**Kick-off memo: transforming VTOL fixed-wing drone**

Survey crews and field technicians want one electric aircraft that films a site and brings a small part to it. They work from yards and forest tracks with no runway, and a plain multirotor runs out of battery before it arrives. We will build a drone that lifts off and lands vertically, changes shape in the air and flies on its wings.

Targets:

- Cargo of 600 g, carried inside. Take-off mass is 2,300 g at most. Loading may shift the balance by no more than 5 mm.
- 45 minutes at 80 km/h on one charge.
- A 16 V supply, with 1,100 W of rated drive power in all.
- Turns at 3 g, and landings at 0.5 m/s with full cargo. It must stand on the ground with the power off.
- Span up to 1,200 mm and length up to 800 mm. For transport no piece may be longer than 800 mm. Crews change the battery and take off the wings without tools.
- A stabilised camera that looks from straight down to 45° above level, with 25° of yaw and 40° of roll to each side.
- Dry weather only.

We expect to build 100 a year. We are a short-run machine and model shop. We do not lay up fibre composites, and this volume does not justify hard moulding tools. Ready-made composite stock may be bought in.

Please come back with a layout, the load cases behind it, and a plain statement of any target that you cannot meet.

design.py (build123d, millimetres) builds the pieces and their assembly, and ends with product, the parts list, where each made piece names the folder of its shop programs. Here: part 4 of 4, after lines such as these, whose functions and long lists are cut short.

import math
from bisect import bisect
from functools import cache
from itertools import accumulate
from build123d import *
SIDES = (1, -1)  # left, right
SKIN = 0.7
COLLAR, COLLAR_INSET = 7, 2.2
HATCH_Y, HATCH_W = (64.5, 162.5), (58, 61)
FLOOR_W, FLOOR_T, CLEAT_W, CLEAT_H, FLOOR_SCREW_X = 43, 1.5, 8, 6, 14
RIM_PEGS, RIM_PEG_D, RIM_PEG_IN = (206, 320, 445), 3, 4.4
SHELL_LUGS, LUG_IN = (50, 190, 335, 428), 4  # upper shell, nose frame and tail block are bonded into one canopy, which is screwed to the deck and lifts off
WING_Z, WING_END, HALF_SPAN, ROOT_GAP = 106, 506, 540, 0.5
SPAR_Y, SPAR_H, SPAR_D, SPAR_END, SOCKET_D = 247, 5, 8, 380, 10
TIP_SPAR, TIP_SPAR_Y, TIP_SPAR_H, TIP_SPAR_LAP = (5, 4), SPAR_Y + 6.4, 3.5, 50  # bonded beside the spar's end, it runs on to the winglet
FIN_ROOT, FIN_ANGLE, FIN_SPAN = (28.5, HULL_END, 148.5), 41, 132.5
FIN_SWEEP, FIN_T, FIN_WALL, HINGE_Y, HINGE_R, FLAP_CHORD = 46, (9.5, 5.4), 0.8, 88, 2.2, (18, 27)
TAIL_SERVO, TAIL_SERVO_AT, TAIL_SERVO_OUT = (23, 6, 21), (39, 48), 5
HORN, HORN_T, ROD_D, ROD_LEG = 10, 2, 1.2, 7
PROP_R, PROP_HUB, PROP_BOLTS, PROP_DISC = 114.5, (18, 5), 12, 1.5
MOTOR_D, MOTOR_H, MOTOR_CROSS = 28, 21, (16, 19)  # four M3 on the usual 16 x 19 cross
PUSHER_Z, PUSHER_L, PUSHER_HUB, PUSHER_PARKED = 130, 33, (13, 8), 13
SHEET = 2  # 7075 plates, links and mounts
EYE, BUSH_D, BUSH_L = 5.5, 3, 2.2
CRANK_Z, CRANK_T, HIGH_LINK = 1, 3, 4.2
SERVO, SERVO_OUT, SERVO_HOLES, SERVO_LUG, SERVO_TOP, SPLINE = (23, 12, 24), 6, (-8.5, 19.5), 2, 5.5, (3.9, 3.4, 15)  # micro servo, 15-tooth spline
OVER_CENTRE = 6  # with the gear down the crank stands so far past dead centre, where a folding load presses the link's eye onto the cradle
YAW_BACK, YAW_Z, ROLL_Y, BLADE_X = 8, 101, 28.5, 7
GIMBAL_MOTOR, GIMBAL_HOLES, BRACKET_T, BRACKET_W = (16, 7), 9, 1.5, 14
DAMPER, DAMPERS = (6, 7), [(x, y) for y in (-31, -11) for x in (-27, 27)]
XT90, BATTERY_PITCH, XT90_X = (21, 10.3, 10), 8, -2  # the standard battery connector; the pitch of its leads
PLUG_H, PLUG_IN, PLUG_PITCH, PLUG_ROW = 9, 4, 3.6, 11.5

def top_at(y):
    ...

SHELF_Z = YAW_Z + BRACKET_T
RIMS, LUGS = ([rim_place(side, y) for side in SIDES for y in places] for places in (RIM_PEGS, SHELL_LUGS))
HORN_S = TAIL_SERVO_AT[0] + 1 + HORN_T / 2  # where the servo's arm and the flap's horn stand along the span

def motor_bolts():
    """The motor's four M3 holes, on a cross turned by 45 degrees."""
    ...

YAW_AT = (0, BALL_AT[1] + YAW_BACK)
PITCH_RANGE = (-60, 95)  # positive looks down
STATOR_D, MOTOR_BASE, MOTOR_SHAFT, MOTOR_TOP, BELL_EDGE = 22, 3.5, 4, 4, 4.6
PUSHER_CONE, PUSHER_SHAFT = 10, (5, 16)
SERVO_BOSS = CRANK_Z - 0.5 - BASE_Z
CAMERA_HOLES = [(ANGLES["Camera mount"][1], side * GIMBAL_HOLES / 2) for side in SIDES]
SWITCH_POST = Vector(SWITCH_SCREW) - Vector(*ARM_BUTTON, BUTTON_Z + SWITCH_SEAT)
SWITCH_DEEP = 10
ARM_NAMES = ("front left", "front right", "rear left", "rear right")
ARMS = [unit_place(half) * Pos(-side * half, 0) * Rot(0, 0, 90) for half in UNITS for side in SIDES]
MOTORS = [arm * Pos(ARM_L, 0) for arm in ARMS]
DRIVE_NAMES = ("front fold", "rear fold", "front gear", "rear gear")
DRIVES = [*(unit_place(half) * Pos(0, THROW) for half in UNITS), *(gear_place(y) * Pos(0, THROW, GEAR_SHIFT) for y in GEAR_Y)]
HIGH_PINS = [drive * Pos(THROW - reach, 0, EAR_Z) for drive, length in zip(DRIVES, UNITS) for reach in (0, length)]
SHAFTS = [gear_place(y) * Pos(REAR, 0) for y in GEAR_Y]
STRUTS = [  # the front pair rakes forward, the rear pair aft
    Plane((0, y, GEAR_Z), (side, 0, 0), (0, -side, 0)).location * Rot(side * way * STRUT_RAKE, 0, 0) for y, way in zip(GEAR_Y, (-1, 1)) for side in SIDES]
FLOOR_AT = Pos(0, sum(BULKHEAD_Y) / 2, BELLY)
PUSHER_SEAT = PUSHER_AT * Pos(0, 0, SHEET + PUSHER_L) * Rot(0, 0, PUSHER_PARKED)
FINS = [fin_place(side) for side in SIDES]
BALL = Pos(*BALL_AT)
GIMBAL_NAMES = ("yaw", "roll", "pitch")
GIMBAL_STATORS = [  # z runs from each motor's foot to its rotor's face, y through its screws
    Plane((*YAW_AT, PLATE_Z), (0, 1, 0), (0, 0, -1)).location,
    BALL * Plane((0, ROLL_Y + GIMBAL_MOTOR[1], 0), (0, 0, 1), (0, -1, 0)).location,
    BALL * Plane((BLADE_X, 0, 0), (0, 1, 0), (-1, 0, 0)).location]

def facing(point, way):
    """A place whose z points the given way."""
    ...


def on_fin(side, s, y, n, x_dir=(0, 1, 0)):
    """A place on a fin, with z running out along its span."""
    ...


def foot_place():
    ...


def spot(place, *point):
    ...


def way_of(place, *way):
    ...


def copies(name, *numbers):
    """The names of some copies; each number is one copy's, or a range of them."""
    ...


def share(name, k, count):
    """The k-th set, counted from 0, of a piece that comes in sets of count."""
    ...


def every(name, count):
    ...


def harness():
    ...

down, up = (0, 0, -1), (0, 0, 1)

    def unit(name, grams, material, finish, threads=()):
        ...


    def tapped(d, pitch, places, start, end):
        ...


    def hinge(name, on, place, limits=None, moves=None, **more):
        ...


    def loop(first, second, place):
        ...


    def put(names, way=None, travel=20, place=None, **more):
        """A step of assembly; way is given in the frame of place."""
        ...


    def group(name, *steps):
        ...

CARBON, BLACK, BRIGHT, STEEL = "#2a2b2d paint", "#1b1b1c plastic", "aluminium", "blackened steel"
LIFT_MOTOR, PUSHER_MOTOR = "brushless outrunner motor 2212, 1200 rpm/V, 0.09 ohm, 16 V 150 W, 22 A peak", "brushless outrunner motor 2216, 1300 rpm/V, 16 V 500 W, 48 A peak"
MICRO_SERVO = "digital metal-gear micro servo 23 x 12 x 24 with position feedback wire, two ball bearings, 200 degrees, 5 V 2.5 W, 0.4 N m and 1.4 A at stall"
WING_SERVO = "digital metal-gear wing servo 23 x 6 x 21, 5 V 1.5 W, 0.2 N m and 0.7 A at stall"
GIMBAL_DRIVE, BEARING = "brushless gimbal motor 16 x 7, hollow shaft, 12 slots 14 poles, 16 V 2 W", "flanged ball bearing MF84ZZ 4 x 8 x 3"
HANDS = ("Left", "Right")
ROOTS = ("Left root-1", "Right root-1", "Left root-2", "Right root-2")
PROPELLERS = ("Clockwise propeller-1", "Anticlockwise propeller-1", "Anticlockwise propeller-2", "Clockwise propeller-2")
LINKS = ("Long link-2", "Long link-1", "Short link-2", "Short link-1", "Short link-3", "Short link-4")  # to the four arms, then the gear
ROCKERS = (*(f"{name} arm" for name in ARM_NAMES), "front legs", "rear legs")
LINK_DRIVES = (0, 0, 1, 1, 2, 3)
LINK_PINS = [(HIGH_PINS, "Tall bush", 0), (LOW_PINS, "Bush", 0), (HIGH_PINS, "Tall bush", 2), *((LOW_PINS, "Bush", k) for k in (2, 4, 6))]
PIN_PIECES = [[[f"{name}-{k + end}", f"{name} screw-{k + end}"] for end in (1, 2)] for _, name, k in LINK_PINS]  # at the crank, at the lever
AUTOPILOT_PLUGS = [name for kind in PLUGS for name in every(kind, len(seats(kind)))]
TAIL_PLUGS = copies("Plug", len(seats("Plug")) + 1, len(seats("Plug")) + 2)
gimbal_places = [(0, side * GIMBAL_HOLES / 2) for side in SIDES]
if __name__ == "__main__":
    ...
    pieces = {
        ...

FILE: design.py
        "Bearing inner ring": unit(BEARING, 0.2, "bearing steel 100Cr6", "steel"),
        "Lift stator": unit(LIFT_MOTOR, 28, "aluminium", "copper", tapped(3, 0.5, motor_bolts(), 0, MOTOR_BASE)),
        "Lift rotor": unit(LIFT_MOTOR, 19, "aluminium", BRIGHT, tapped(3, 0.5, [(0, side * PROP_BOLTS / 2) for side in SIDES], MOTOR_H, MOTOR_H - MOTOR_TOP)),
        "Pusher stator": unit(PUSHER_MOTOR, 42, "aluminium", "copper", tapped(3, 0.5, motor_bolts(), 0, MOTOR_BASE)),
        "Pusher rotor": unit(PUSHER_MOTOR, 30, "aluminium", BRIGHT, [{"male": True, "d": 5, "pitch": 0.8, "from": [0, 0, PUSHER_L + PUSHER_SHAFT[1]], "to": [0, 0, PUSHER_L + 5]}]),
        "Clockwise propeller": unit("carbon propeller 9 x 4.5 clockwise, two-bolt hub", 8, "carbon fibre", BLACK),
        "Anticlockwise propeller": unit("carbon propeller 9 x 4.5 anticlockwise, two-bolt hub", 8, "carbon fibre", BLACK),
        "Pusher propeller": unit("carbon propeller 8 x 7, 5 bore", 7, "carbon fibre", "#303133 plastic"),
        "Parking sensor": unit("Hall sensor, linear, potted, 5 V 0.02 W", 0.4, "ABS", BLACK),
        "Servo": unit(MICRO_SERVO, 12, "PA6-GF30", BLACK),
        "Servo output": unit(MICRO_SERVO, 1, "steel", "steel", tapped(2.5, 0.45, [(0, 0)], SERVO_BOSS + SPLINE[1], SERVO_BOSS + SPLINE[1] - 7.5)),
        "Tail servo": unit(WING_SERVO, 6, "aluminium", BRIGHT),
        "Tail servo arm": unit(WING_SERVO, 0.5, "aluminium", BRIGHT),
        "Keeper": unit("nylon keeper for 1.2 pushrod", 0.02, "PA6", BLACK),
        "Grommet": unit("slit nylon grommet for a 4.2 hole, 3.6 bore", 0.01, "PA6", "white plastic"),
        "Foot": unit("rubber tip for 3 rod, 5.6 x 12, 60 Shore A", 0.25, "rubber", "light grey rubber"),
        "Front blade rest": unit("self-adhesive foam 12 x 12 x 6", 0.1, "foam", "grey foam"),
        "Rear blade rest": unit("self-adhesive foam 12 x 12 x 9.5", 0.15, "foam", "grey foam"),
        "Arm tie": {**unit("nylon cable tie 2.5 wide", 0.1, "PA6", BLACK), "flexible": True},
        "Loom tie": {**unit("nylon cable tie 2.5 wide", 0.2, "PA6", BLACK), "flexible": True},
        "Damper": unit("rubber bobbin mount 6 x 7, M2 female both ends", 0.4, "rubber", "black rubber", tapped(2, 0.4, [(0, 0)], 0, 3.2) + tapped(2, 0.4, [(0, 0)], DAMPER[1], DAMPER[1] - 3.2)),
        "Gimbal stator": unit(GIMBAL_DRIVE, 3, "aluminium", BLACK, tapped(2, 0.4, gimbal_places, 0, GIMBAL_MOTOR[1] / 2 - 0.2)),
        "Gimbal rotor": unit(GIMBAL_DRIVE, 2.5, "aluminium", BLACK, tapped(2, 0.4, gimbal_places, GIMBAL_MOTOR[1], GIMBAL_MOTOR[1] / 2)),
        "Camera": unit("4K camera module with lens, inertial sensor and serial link, 5 V 1.5 W", 7, "aluminium", "#101012 plastic", tapped(2, 0.4, CAMERA_HOLES, 0, 3.5)),
        "Battery": unit("short lithium-polymer battery pack 4S 16 V 6000 mAh with 125 A fuse, protection board and thermistor", 500, "lithium polymer", "#2b4a8a plastic"),
        "Battery strap": {**unit("rubber-faced hook-and-loop band 16 wide", 2, "fabric", "black fabric"), "flexible": True},
        "Pull tab": {**unit("self-adhesive pull ribbon 10 wide", 0.3, "fabric", "red fabric"), "flexible": True},
        "End pad": unit("self-adhesive foam 40 x 26 x 3", 0.4, "foam", "grey foam"),
        "Battery socket": unit("XT90 connector, male, 90 A, 120 A for ten seconds", 7, "PA6", "yellow plastic"),
        "Battery plug": unit("XT90 connector, female, 90 A, 120 A for ten seconds", 7, "PA6", "yellow plastic"),
        "Board spacer": unit("nylon spacer 5 x 2.7 x 3", 0.05, "PA6", "white plastic"),
        "Lift controller": unit("coated brushless speed controller 16 V 30 A with current limit, parking input and parked output", 6, "FR4", BLACK),
        "Pusher controller": unit("coated brushless speed controller 16 V 60 A with current limit and thermal cut-out", 24, "FR4", "#a82420 plastic"),
        "Servo regulator": unit("switching servo regulator, 16 V in, 5 V 10 A out", 10, "FR4", "#274a8c plastic"),
        "Autopilot": unit("autopilot module, 168 MHz with backup processor and a separate servo bus, 5 V 1.5 W", 16, "ABS", "#3a3c40 plastic"),
        "Plug": unit("three-pin servo plug, keyed, 3 A", 0.2, "PA6", BLACK),
        "Feedback plug": unit("four-pin servo plug, keyed, 3 A", 0.25, "PA6", BLACK),
        "Serial plug": unit("six-pin plug, 1.25 pitch, keyed, 1 A", 0.1, "PA6", "white plastic"),
        "Supply plug": unit("six-pin plug, 2 pitch, keyed, 2 A", 0.3, "PA6", "white plastic"),
        "Servo supply plug": unit("XT30 connector, female, 15 A", 0.9, "PA6", "yellow plastic"),
        "Tail socket": unit("three-pin servo socket, keyed, 3 A", 0.4, "PA6", BLACK),
        "Autopilot pad": unit("self-adhesive damping foam 32 x 32 x 3", 0.4, "foam", "grey foam"),
        "Connector pad": unit("self-adhesive foam 26 x 30 x 2", 0.2, "foam", "grey foam"),
        "Radio": unit("868/915 MHz control and telemetry radio with built-in antenna, 5 V 1 W", 7, "FR4", "#274a8c plastic"),
        "Video transmitter": unit("5.8 GHz video transmitter and recorder with built-in antenna, 16 V 2 W", 6, "FR4", "#8c2a27 plastic"),
        "Satellite receiver": unit("satellite receiver with patch antenna and compass, 5 V 0.2 W", 9, "FR4", "#c9b79a plastic", tapped(2, 0.4, [(0, 0)], 0, -4.5)),
        "Gimbal controller": unit("three-axis gimbal controller, 16 V 1 W", 4, "FR4", "green plastic"),
        "Arming switch": unit("flush push button on its board, 5 V 50 mA", 1.8, "ABS", BLACK, tapped(2, 0.4, [(0, SWITCH_POST.Y)], SWITCH_POST.Z, -SWITCH_DEEP)),
        "Red light": unit("red LED navigation light, 5 V 0.4 W", 0.7, "PC", "#ff2418 plastic"),
        "Green light": unit("green LED navigation light, 5 V 0.4 W", 0.7, "PC", "#12e07c plastic"),
    }

    GEAR_UP = -180 - OVER_CENTRE
    LEG_STOP = 0.25  # degrees; the stop screw is set with the crank on dead centre, and under load the link's play lets the toe come back to it
    bodies = {"frame": ["Deck-1"]}
    joints, loops, stops, drives, joins = [], [], [], [], []

    for k, name in enumerate(DRIVE_NAMES):
        bodies[name] = [f"Servo output-{k + 1}", f"Crank-{k + 1}", *([f"Crank screw-{k + 1}"] if k < 2 else [f"Crank journal-{k - 1}", f"Journal screw-{k - 1}"])]
        joints.append(hinge(name, "frame", DRIVES[k], (-180, 0)) if k < 2 else hinge(name, "frame", DRIVES[k], (GEAR_UP, 0), lifted=True))
        drives.append({"joint": name, "by": [f"Servo-{k + 1}", f"Servo output-{k + 1}"], "rated": 0.2, "peak": 0.4, "speed": 400})

    for k, name in enumerate(ARM_NAMES):
        bodies[ROCKERS[k]] = [ROOTS[k], *(f"{piece}-{k + 1}" for piece in ("Arm", "Motor mount", "Neck screw", "Lift stator", "Parking sensor")), *share("Bearing outer ring", k, 2),
                              *share("Root screw", k, 2), *share("Mount screw", k, 2), *share("Motor screw", k, 4), *share("Arm pin", k, 4), *share("Arm tie", k, 2)]
        bodies[f"{name} rotor"] = [f"Lift rotor-{k + 1}", PROPELLERS[k], f"Prop disc-{k + 1}", *share("Prop screw", k, 2), *share("Parking magnet", k, 2)]
        joints.append(hinge(ROCKERS[k], "frame", ARMS[k], (-90, 0) if k % 2 else (0, 90)))
        joints.append(hinge(f"{name} rotor", ROCKERS[k], MOTORS[k], after={DRIVE_NAMES[k // 2]: -180}))
        drives.append({"joint": f"{name} rotor", "by": [f"Lift stator-{k + 1}", f"Lift rotor-{k + 1}"], "rated": 0.11, "peak": 0.17, "speed": 19200 * 6})  # 14 and 22 A; the speed is that without a propeller
        joins += [[ring, ROOTS[k], "press"] for ring in share("Bearing outer ring", k, 2)]
        joins += [[name, piece, "press"] for name, other in zip(share("Arm pin", k, 4), [ROOTS[k]] * 2 + [f"Motor mount-{k + 1}"] * 2) for piece in (f"Arm-{k + 1}", other)]
        joins += [[tie, f"Arm-{k + 1}", "tie"] for tie in share("Arm tie", k, 2)]
        joins += [[f"Parking sensor-{k + 1}", f"Motor mount-{k + 1}", "glue"], *([magnet, f"Lift rotor-{k + 1}", "glue"] for magnet in share("Parking magnet", k, 2))]

    for k, name in enumerate(ROCKERS[4:]):
        bodies[name] = [*(f"{piece}-{k + 1}" for piece in ("Gear shaft", "Gear lever", "Lever pin")), *share("Strut", k, 2), *share("Strut set screw", k, 2), *share("Foot", k, 2)]
        joints.append(hinge(name, "frame", SHAFTS[k], (-90, LEG_STOP), lifted=True))
        stops.append({"joint": name, "at": LEG_STOP, "between": [f"Gear lever-{k + 1}", f"Stop screw-{k + 1}"]})
        stops.append({"joint": DRIVE_NAMES[k + 2], "at": 0, "between": [LINKS[k + 4], f"Gear cradle-{k + 1}"]})
        joins += [[f"Lever pin-{k + 1}", f"{piece}-{k + 1}", "press"] for piece in ("Gear shaft", "Gear lever")]

    for link, rocker, drive, (places, _, k), (at_crank, at_lever) in zip(LINKS, ROCKERS, LINK_DRIVES, LINK_PINS, PIN_PIECES):
        bodies[f"{rocker} link"] = [link]
        bodies[DRIVE_NAMES[drive]] += at_crank
        bodies[rocker] += at_lever
        rise = Pos(0, 0, BUSH_L / 2 + (HIGH_LINK if places is HIGH_PINS else 0))
        joints.append(hinge(f"{rocker} link", DRIVE_NAMES[drive], places[k] * rise, (0, 180 if drive < 2 else -GEAR_UP)))
        loops.append(loop(f"{rocker} link", rocker, places[k + 1] * rise))

    bodies["pusher"] = ["Pusher rotor-1", "Pusher propeller-1", "Propeller washer-1", "Propeller nut-1"]
    joints.append(hinge("pusher", "frame", PUSHER_SEAT))
    drives.append({"joint": "pusher", "by": ["Pusher stator-1", "Pusher rotor-1"], "rated": 0.23, "peak": 0.35, "speed": 20800 * 6})

    for k, (side, hand) in enumerate(zip(SIDES, HANDS)):
        servo_name, flap_name, rod_name = (f"{hand.lower()} {part}" for part in ("tail servo", "flap", "pushrod"))
        bodies |= {servo_name: [f"Tail servo arm-{k + 1}"], flap_name: [f"{hand} flap-1", *share("Hinge pin", k, 2)], rod_name: [f"Pushrod-{k + 1}", *share("Keeper", k, 2)]}
        joints += [hinge(servo_name, "frame", on_fin(side, HORN_S, TAIL_SERVO_AT[1], 0), (-25, 25)), hinge(flap_name, "frame", on_fin(side, HORN_S, HINGE_Y, 0), (-25, 25)),
                   hinge(rod_name, servo_name, on_fin(side, HORN_S, TAIL_SERVO_AT[1], HORN), (-25, 25))]
        loops.append(loop(rod_name, flap_name, on_fin(side, HORN_S, HINGE_Y, HORN)))
        drives.append({"joint": servo_name, "by": [f"Tail servo-{k + 1}", f"Tail servo arm-{k + 1}"], "rated": 0.1, "peak": 0.2, "speed": 600})
        joins += [[f"Tail servo-{k + 1}", f"{hand} fin-1", "glue"], *([name, f"{hand} flap-1", "glue"] for name in share("Hinge pin", k, 2)),
                  *([name, f"Pushrod-{k + 1}", "glue"] for name in share("Keeper", k, 2)),
                  *([name, f"{hand} wing-1", "glue"] for name in (f"{hand} winglet-1", f"Spar-{k + 1}", f"Tip spar-{k + 1}", f"Wing film-{k + 1}", f"Wing key-{k + 1}")),
                  *([name, f"Tip spar-{k + 1}", "glue"] for name in (f"Spar-{k + 1}", f"{hand} winglet-1")),
                  [f"Wing key-{k + 1}", f"{hand} wing seat-1", "snap"], ["Spar socket-1", f"{hand} wing seat-1", "glue"]]

    bodies |= {
        "yaw": ["Gimbal rotor-1", "Yaw arm-1", "Gimbal stator-2", *copies("Grommet", 2, 4), *share("Rotor screw", 0, 2), *share("Stator screw", 1, 2)],
        "roll": ["Gimbal rotor-2", "Roll arm-1", "Gimbal stator-3", *copies("Grommet", 3, 5), *share("Rotor screw", 1, 2), *share("Stator screw", 2, 2)],
        "pitch": ["Gimbal rotor-3", "Camera mount-1", "Camera-1", "Grommet-6", *share("Rotor screw", 2, 2), *every("Camera screw", 2), "Left ball half-1", "Right ball half-1", "Lens cap-1"]}
    joints += [hinge("yaw", "frame", Pos(*YAW_AT, SHELF_Z), (-30, 30)), hinge("roll", "yaw", BALL * facing((0, ROLL_Y, 0), (0, 1, 0)), (-45, 45)),
               hinge("pitch", "roll", BALL * facing((0, 0, 0), (1, 0, 0)), PITCH_RANGE)]
    drives += [{"joint": name, "by": [f"Gimbal stator-{k + 1}", f"Gimbal rotor-{k + 1}"], "rated": 0.006, "peak": 0.01, "speed": 300} for k, name in enumerate(GIMBAL_NAMES)]

    joins += [  # epoxy
        *([plate, f"Longeron-{k}", "glue"] for plate in ("Deck-1", "Battery tray-1", "Battery stop-1", "Front bulkhead-1", "Rear bulkhead-1", "Spar socket-1") for k in (1, 2)),
        *([name, "Deck-1", "glue"] for name in ("Spine-1", "Front bulkhead-1", "Rear bulkhead-1", *every("Deck nut", 4))),
        *([name, "Upper shell-1", "glue"] for name in ("Nose frame-1", "Tail block-1", "Hatch frame-1", "Cover frame-1", "Red light-1", "Green light-1", *every("Shell lug", len(LUGS)))),
        *([name, "Lower shell-1", "glue"] for name in every("Rim peg", len(RIMS))), *([name, "Power board-1", "glue"] for name in every("Board nut", 4)),
        ["Floor cleat-1", "Front bulkhead-1", "glue"], ["Floor cleat-2", "Rear bulkhead-1", "glue"],
        *([name, bracket, "glue"] for name, bracket in zip(every("Grommet", 6), ("Gimbal plate-1", *["Yaw arm-1", "Roll arm-1"] * 2, "Camera mount-1"))),
        ["Right ball half-1", "Camera-1", "glue"], ["Left ball half-1", "Right ball half-1", "glue"], ["Lens cap-1", "Right ball half-1", "glue"]]

    joins += [  # double-sided tape, which peels off for a change
        *([name, "Deck-1", "glue"] for name in ("Pusher controller-1", "Servo regulator-1", "Autopilot pad-1", "Radio-1", "Video transmitter-1", *every("Lift controller", 4))),
        *([f"Front blade rest-{k + 1}", f"Longeron-{k // 2 + 1}", "glue"] for k in range(4)), *([name, "Spine-1", "glue"] for name in every("Rear blade rest", 4)),
        ["End pad-1", "Battery stop-1", "glue"], ["End pad-2", "Front bulkhead-1", "glue"], ["Pull tab-1", "Battery-1", "glue"], *([name, "Tail block-1", "glue"] for name in every("Tail socket", 2)),
        ["Autopilot-1", "Autopilot pad-1", "glue"], ["Connector pad-1", "Battery-1", "glue"], ["Gimbal controller-1", "Nose frame-1", "glue"], ["Satellite receiver-1", "Rear cover-1", "glue"]]
    joins += [  # knurled inserts, melted in with a hot tip
        [name, seat, "press"] for names, seat in (
            (every("Cover insert", 4), "Cover frame-1"), (share("Floor insert", 0, 2), "Floor cleat-1"), (share("Floor insert", 1, 2), "Floor cleat-2"),
            (every("Nose insert", 2), "Nose frame-1"), (every("Saddle insert", 4) + every("Pusher insert", 4), "Tail block-1")) for name in names]
    joins += [
        ["Hatch-1", "Hatch frame-1", "snap"],
        *([f"Foot-{k}", f"Strut-{k}", "press"] for k in range(1, 5)),  # stretched on by 3%
        *([name, "Autopilot-1", "press"] for name in AUTOPILOT_PLUGS), *([name, socket, "press"] for name, socket in zip(TAIL_PLUGS, every("Tail socket", 2))),
        ["Battery plug-1", "Battery socket-1", "press"],  # like all these, plugged by hand and held by its sprung contacts
        ["Loom tie-1", "Deck-1", "tie"],
        ["Battery socket-1", "Connector pad-1", "rests"],  # it hangs on the power board's leads, and is laid on the pad
        ["Battery strap-1", "Battery-1", "tie"]]  # an open band, closed over the pack by hook and loop

    ahead, astern, left, right = (0, -1, 0), (0, 1, 0), (1, 0, 0), (-1, 0, 0)

    def servo_steps(k, screws):
        """The servo goes in from behind its plate."""
        return [put([f"Servo-{k + 1}", f"Servo output-{k + 1}"], down, 40, DRIVES[k]), put(screws, down, 12, DRIVES[k])]

    def under_the_post(name, k, lift):
        """A gear's crank or link comes in from above, and is pushed home along the servo's axis."""
        return put(name, path=[way_of(DRIVES[k], 0, 0, lift), way_of(DRIVES[k], 0, 25, 0)])

    def link_steps(k):
        (bushes, screws), place = zip(*PIN_PIECES[k]), DRIVES[LINK_DRIVES[k]]
        link = put(LINKS[k], up, 10, place) if k < 4 else under_the_post(LINKS[k], LINK_DRIVES[k], BUSH_L)
        return [put(list(bushes), up, 14, place), link, put(list(screws), up, 18, place)]

    def arm_group(k):
        place, n = ARMS[k], k + 1
        rings = [[f"Bearing {ring} ring-{2 * k + end}" for ring in ("outer", "inner")] for end in (1, 2)]
        return group(ROCKERS[k], put(ROOTS[k]), put(rings[0], down, 8, place), put(f"Sleeve-{n}", up, 15, place), put(rings[1], up, 8, place),
                     put(f"Arm-{n}", up, 10, place), put(share("Arm pin", 2 * k, 2), up, 10, place), put(share("Root screw", k, 2), up, 12, place),
                     put(f"Motor mount-{n}", down, 10, place), put(share("Arm pin", 2 * k + 1, 2), up, 10, place), put(share("Mount screw", k, 2), down, 10, place), put(f"Neck screw-{n}", up, 10, place),
                     put([f"Lift stator-{n}", f"Lift rotor-{n}"], up, 10, place), put(share("Motor screw", k, 4), down, 10, place),
                     *(put(name, (side, 0, 0), 3, place) for name, side in zip(share("Parking magnet", k, 2), SIDES)), put(f"Parking sensor-{n}", up, 20, place), put(share("Arm tie", k, 2), in_place="tied"),
                     put(PROPELLERS[k], up, 12, place), put(f"Prop disc-{n}", up, 8, place), put(share("Prop screw", k, 2), up, 14, place))

    def fold_group(k, end):
        place, pair = DRIVES[k], (2 * k, 2 * k + 1)
        feet = [put(every("Standoff", 4), down), put(every("Standoff screw", 4), up)] if end == "Rear" else []
        return group(DRIVE_NAMES[k], put(f"{end} base plate-1"), *feet, put(share("Pivot pin", k, 2), down, 32, place), *servo_steps(k, share("Fold servo screw", k, 2)),
                     put(f"Crank-{k + 1}", up, 8, place), put(f"Crank screw-{k + 1}", up, 10, place),
                     put(share("Shim", k, 2), up, 30, place), *(put(f"@{ROCKERS[j]}", up, 32, place) for j in pair), *link_steps(pair[1]), *link_steps(pair[0]),
                     put(share("Collar", k, 2), up, 14, place), put(f"{end} bridge-1", up, 10, place), put(share("Pivot nut", k, 2), up, 8, place))

    def gear_group(k):
        place, n = SHAFTS[k], k + 1
        return group(DRIVE_NAMES[k + 2], put(f"Gear cradle-{n}"), put(f"Gear lever-{n}", astern, 25, place), put(f"Gear shaft-{n}", up, 70, place), put(f"Lever pin-{n}", left, 22, place),
                     *servo_steps(k + 2, share("Gear servo screw", k, 2)), under_the_post(f"Crank-{k + 3}", k + 2, SPLINE[1]), put(f"Crank journal-{n}", up, 15, place),
                     put(f"Journal screw-{n}", up, 22, place), *link_steps(k + 4), put(f"Stop screw-{n}", ahead, 14, place))

    def wing_group(k):
        return group(f"{HANDS[k].lower()} wing", put(f"{HANDS[k]} wing-1"), put([f"Spar-{k + 1}", f"Wing key-{k + 1}"], down, 15), put(f"Tip spar-{k + 1}", down, 15),
                     put(f"Wing film-{k + 1}", down, 8), put(f"{HANDS[k]} winglet-1", (SIDES[k], 0, 0)))

    def fin_group(k):
        place, n, out, inward = FINS[k], k + 1, (SIDES[k], 0, 0), (-SIDES[k], 0, 0)
        pins = share("Hinge pin", k, 2)
        return group(f"{HANDS[k].lower()} fin", put(f"{HANDS[k]} fin-1"), put([f"Tail servo-{n}", f"Tail servo arm-{n}"], down, 20, place), put(f"{HANDS[k]} flap-1", astern, 12),
                     put(pins[0], inward, 20, place), put(pins[1], out, 20, place), put(f"Pushrod-{n}", out, 10, place), put(share("Keeper", k, 2), inward, 6, place))

    def strut_steps(k):
        place = STRUTS[k] * foot_place()
        return [put(f"Strut-{k + 1}", left, 45, STRUTS[k]), put(f"Strut set screw-{k + 1}", ahead, 12, STRUTS[k]), put(f"Foot-{k + 1}", down, 10, place)]

    def gimbal_steps(k, bracket):
        place = GIMBAL_STATORS[k]
        return [put(f"Grommet-{k + 1}", down, 4, place), put([f"Gimbal stator-{k + 1}", f"Gimbal rotor-{k + 1}"], up, 10, place), put(share("Stator screw", k, 2), down, 8, place),
                put(bracket, up, 6, place), put(f"Grommet-{k + 4}", up, 4, place), put(share("Rotor screw", k, 2), up, 6, place)]

    # Screws in metal threads are set in medium thread-locker
    order = [
        *(arm_group(k) for k in range(4)), fold_group(0, "Front"), fold_group(1, "Rear"), *(make(k) for make in (gear_group, wing_group, fin_group) for k in (0, 1)),
        group("power board", put("Power board-1"), put(every("Board nut", 4), up)),
        group("deck", put("Deck-1"), put(["Spine-1", "Left wing seat-1", "Right wing seat-1", *every("Board spacer", 4), *every("Deck nut", 4)], up), put(every("Seat screw", 6), down),
              put("@power board", up), put(every("Board screw", 4), down), put(["Autopilot pad-1", "Servo regulator-1", "Radio-1", "Video transmitter-1", *every("Lift controller", 4)], up),
              put("Pusher controller-1", down), put("Autopilot-1", up), put(AUTOPILOT_PLUGS, up), put("Loom tie-1", in_place="threaded"),
              put(share("Rear blade rest", 0, 2), left), put(share("Rear blade rest", 1, 2), right), put("@rear fold", up, 70), put(every("Rear unit screw", 4), down)),
        *(group(f"{end.lower()} bulkhead", put(f"{end} bulkhead-1"), put(f"Floor cleat-{k + 1}", (0, SIDES[k], 0)), put(share("Floor insert", k, 2), down)) for k, end in enumerate(("Front", "Rear"))),
        group("nose frame", put("Nose frame-1"), put("Nose insert-1", left), put("Nose insert-2", right), put("Gimbal controller-1", ahead, 45), put(every("Damper", 4), up, 45), put(share("Damper screw", 1, 4), down, 6)),
        group("pusher", put("Pusher plate-1"), put(["Pusher stator-1", "Pusher rotor-1"], astern), put(every("Pusher motor screw", 4), ahead)),
        group("tail block", put("Tail block-1"), put(every("Saddle insert", 4), up), put(every("Pusher insert", 4), astern),
              *(put(f"Tail socket-{k + 1}", path=[[-side * 12, 14, 0], [0, 0, 35]]) for k, side in enumerate(SIDES)), put("@pusher", astern), put(every("Pusher plate screw", 4), astern, 12)),
        group("tail", put("Tail saddle-1"), *(step for k in (0, 1) for step in (put(f"@{HANDS[k].lower()} fin", up, 20, FINS[k]), put(share("Fin screw", k, 3), up, 16, FINS[k])))),
        group("upper shell", put("Upper shell-1"), put(["Hatch frame-1", "Cover frame-1"], down, 70), put(every("Cover insert", 4), up), put("Red light-1", right), put("Green light-1", left),
              put(share("Shell lug", 0, len(SHELL_LUGS)), right, 12), put(share("Shell lug", 1, len(SHELL_LUGS)), left, 12), put("@nose frame", down, 110), put("@tail block", down, 90)),
        group("lower shell", put("Lower shell-1"), put(share("Rim peg", 0, len(RIM_PEGS)), right, 12), put(share("Rim peg", 1, len(RIM_PEGS)), left, 12)),
        group("camera", put("Camera mount-1"), put("Camera-1", ahead), put(every("Camera screw", 2), astern, 8)),
        group("gimbal", put("Gimbal plate-1"), *gimbal_steps(0, "Yaw arm-1"), *gimbal_steps(1, "Roll arm-1"), *gimbal_steps(2, "@camera"),
              put("Right ball half-1", right, 45), put("Left ball half-1", left, 30), put("Lens cap-1", ahead)),
        group("nose cone", put("Nose cone-1"), put("Arming switch-1", down, 15), put("Switch screw-1", up, 8)),
        group("battery", put("Battery-1"), put(["Connector pad-1", "Pull tab-1"], up, 35)),
        group("rear cover", put("Rear cover-1"), put("Satellite receiver-1", down), put("Cover screw-5", up)),
        put("Longeron-1"), put("Battery tray-1", right), put("Battery stop-1", right), put("@front bulkhead", right), put("Longeron-2", right), put("@rear bulkhead", up, 60), put("@deck", up, 40),
        put("Spar socket-1", left, 135), put("Battery strap-1", in_place="threaded"), put("End pad-1", astern), put("End pad-2", ahead),
        put(share("Front blade rest", 0, 2), left), put(share("Front blade rest", 1, 2), right),
        # Nothing from here on is bonded to the chassis. All leads are laid and plugged while it is open; with the lower shell off, twelve screws free the canopy again
        put("@front fold", path=[[0, 0, -12], [0, -9.5, 0], [0, 0, -70]]), put(every("Front unit screw", 4), down),
        put("@front gear", down, 35), put("@rear gear", down, 35), put(copies("Cradle screw", 3, 4, 5, 6), left), put(copies("Cradle screw", 1, 2, 7, 8), right),
        put("@upper shell", up, 110), put(every("Frame screw", 4) + every("Lug screw", len(LUGS)), down, 70),
        put("@lower shell", down, 65), put(every("Belly screw", 6), down),
        *(step for k in range(4) for step in strut_steps(k)), put("Cargo floor-1", down), put(every("Floor screw", 4), down),
        *(put(name, path=[[0, 0, PLUG_IN + 0.5], [-side * 12, 14, 0], [0, 0, 25]]) for name, side in zip(TAIL_PLUGS, SIDES)), put("@tail", up), put(every("Saddle screw", 4), up, 10),
        put("@gimbal", path=[[0, 0, 1], [0, -60, 0]]), put(share("Damper screw", 0, 4), up, 8),
        put("@nose cone", path=[[0, -COLLAR - 1, 0], [0, 0, -1.4], [0, -90, 0]]), put("Nose screw-1", left), put("Nose screw-2", right),
        put("Pusher propeller-1", astern), put("Propeller washer-1", astern), put("Propeller nut-1", astern), put("@rear cover", up), put(every("Cover screw", 4), up),
        put("@battery", up, 90), put("Battery socket-1", up, 30), put("Battery plug-1", path=[[0, -XT90[2], 0], [0, 0, 30]]),
        put("Hatch-1", path=[[0, -4, 0], [0, 0, 25]], turn={"at": [0, HATCH_Y[1], top_at(HATCH_Y[1]) - SKIN], "axis": [1, 0, 0], "angle": -8}),
        put("@left wing", left, 80), put("@right wing", right, 80)]

    # Rails. 16 V, 70 A rated and 111 A for the seconds of a transition: battery with its 125 A fuse, XT90 plug (pulling it is the hard stop), leads of 5.3 mm2, shunts, varnished power board.
    # 5 V logic, 1 A of 4: the board's step-down converter, by the supply plug, which also brings the voltage and current signals. It feeds autopilot, radio, receiver, switch and lights only.
    # 5 V servos, 7 A of 10 with all six stalled: the servo regulator, by its XT30 plug to the autopilot's servo bus, which shares only the minus with the logic rail.
    # Lift motors: each a 30 A controller, set to limit the phases to 22 A (11.5 N at 10,100 rpm, 15 A from the battery), fed by two leads of 1 mm2. At 2300 g the front pair hovers on 6.2 N, 0.092 N m and 12 A; at 2550 g, on 0.102 N m.
    # Three twisted wires of 0.75 mm2 and the parking sensor's lead run round each arm's pivot.
    # Pusher motor: the 60 A controller, set to 31 A, and 48 A for ten seconds; two feeds and three phase wires of 2.5 mm2, under the deck and through the tail block.
    # Fold and gear servos: four-pin plugs, whose fourth wire brings each crank's angle to the autopilot. Tail servos: three-pin plugs, with a second plug in the tail block.
    # Lift controllers: four-pin plugs (minus, throttle, park command, parked). Each brakes its rotor, steps it until the Hall sensor finds a magnet, and holds it there by a standing current until the blades lie on their rests.
    # The autopilot runs no lift motor until both fold cranks report open, and folds no arm until its controller reports parked.
    # Radio and gimbal controller: six-pin plugs (supply, TX, RX, handshake); satellite receiver likewise (supply, TX, RX, and SDA and SCL for the compass). Pusher controller, switch and lights: three-pin plugs.
    # Arming switch: an input of the autopilot; until it is pressed, and after the radio's kill command, no controller or servo gets pulses.
    # Gimbal motors, 3 x 0.15 A, and camera: the gimbal controller, by flexible circuits 3.4 wide, ends included, through the hollow shafts. It and the video transmitter, 0.15 A, take 16 V through a 2 A fuse.
    # Feeds are soldered to the power board; motor wires have bullet connectors, switch and lights a plug at their end, and the leads beside the battery are tied into two looms; none of these is drawn
    cables = harness()

    ROTOR_TURNS = {f"{name} rotor": way * 1080 for name, way in zip(ARM_NAMES, (1, -1, 1, -1))}
    product = {
        "name": "SkyProwler 2 transforming VTOL drone",
        "yearly": 100,
        "pieces": pieces, "bodies": bodies, "joins": joins, "joints": joints, "loops": loops, "stops": stops, "drives": drives, "cables": cables, "order": order,
        "tools": [{"on": "Cargo floor-1", "at": spot(FLOOR_AT, 0, 0, FLOOR_T), "payload_kg": 0.6}],
        "carries": [{"on": ["Cargo floor-1"], "newtons": 6}],
        "balances": True,
        "show": [
            {"move": {"front fold": -180, "rear fold": -180}, "seconds": 1.2},
            {"move": {**ROTOR_TURNS, "front gear": GEAR_UP, "rear gear": GEAR_UP, "pusher": -360, "pitch": 80, "yaw": 25}, "seconds": 1.8, "steady": True},
            {"move": {"front fold": 0, "rear fold": 0, "pusher": -1440, "pitch": 20, "yaw": -25, "roll": 30}, "seconds": 1.4, "steady": True},
            {"move": {"left tail servo": 25, "right tail servo": -25, "pusher": -2160, "pitch": -30, "roll": -30, "yaw": 0}, "seconds": 0.8, "steady": True},
            {"move": {"left tail servo": -25, "right tail servo": 25, "pusher": -2880, "pitch": 0, "roll": 0, "front gear": 0, "rear gear": 0}, "seconds": 0.8, "steady": True}],
        "spec": {"grams": 1700, "size": [2 * HALF_SPAN, None, None], "volts": 16, "watts": 1100,  # 2300 g at take-off, less 600 of payload
                 "loads": [  # on the left side; the right is its mirror
                     *({"on": f"Motor mount-{k + 1}", "newtons": 11.5, "way": up, "at": spot(MOTORS[k], 0, 0, -SHEET / 2)} for k in (0, 2)),  # full thrust, which in use acts only with the arms open
                     {"on": "Pusher plate-1", "newtons": 17, "way": ahead},
                     {"on": "Left wing-1", "newtons": 37, "way": up, "at": [HALF_SPAN * 0.45, SPAR_Y, WING_Z + 2 * SPAR_H]},  # a turn at 3 g; in flight the other wing balances its moment through the spar socket
                     {"on": "Left wing-1", "newtons": 9, "way": up, "at": [452, TIP_SPAR_Y, WING_Z + 2 * TIP_SPAR_H]},  # the share of it that acts beyond the main spar
                     {"on": "Left fin-1", "newtons": 7.5, "way": way_of(FINS[0]), "at": spot(FINS[0], FIN_SPAN / 2, HINGE_Y / 2, 0)},
                     *({"on": f"Strut-{k + 1}", "newtons": 50, "way": up, "at": spot(STRUTS[k] * foot_place(), 0, 0, 0)} for k in (0, 2))]},  # a landing at 0.5 m/s, on the rubber feet
    }
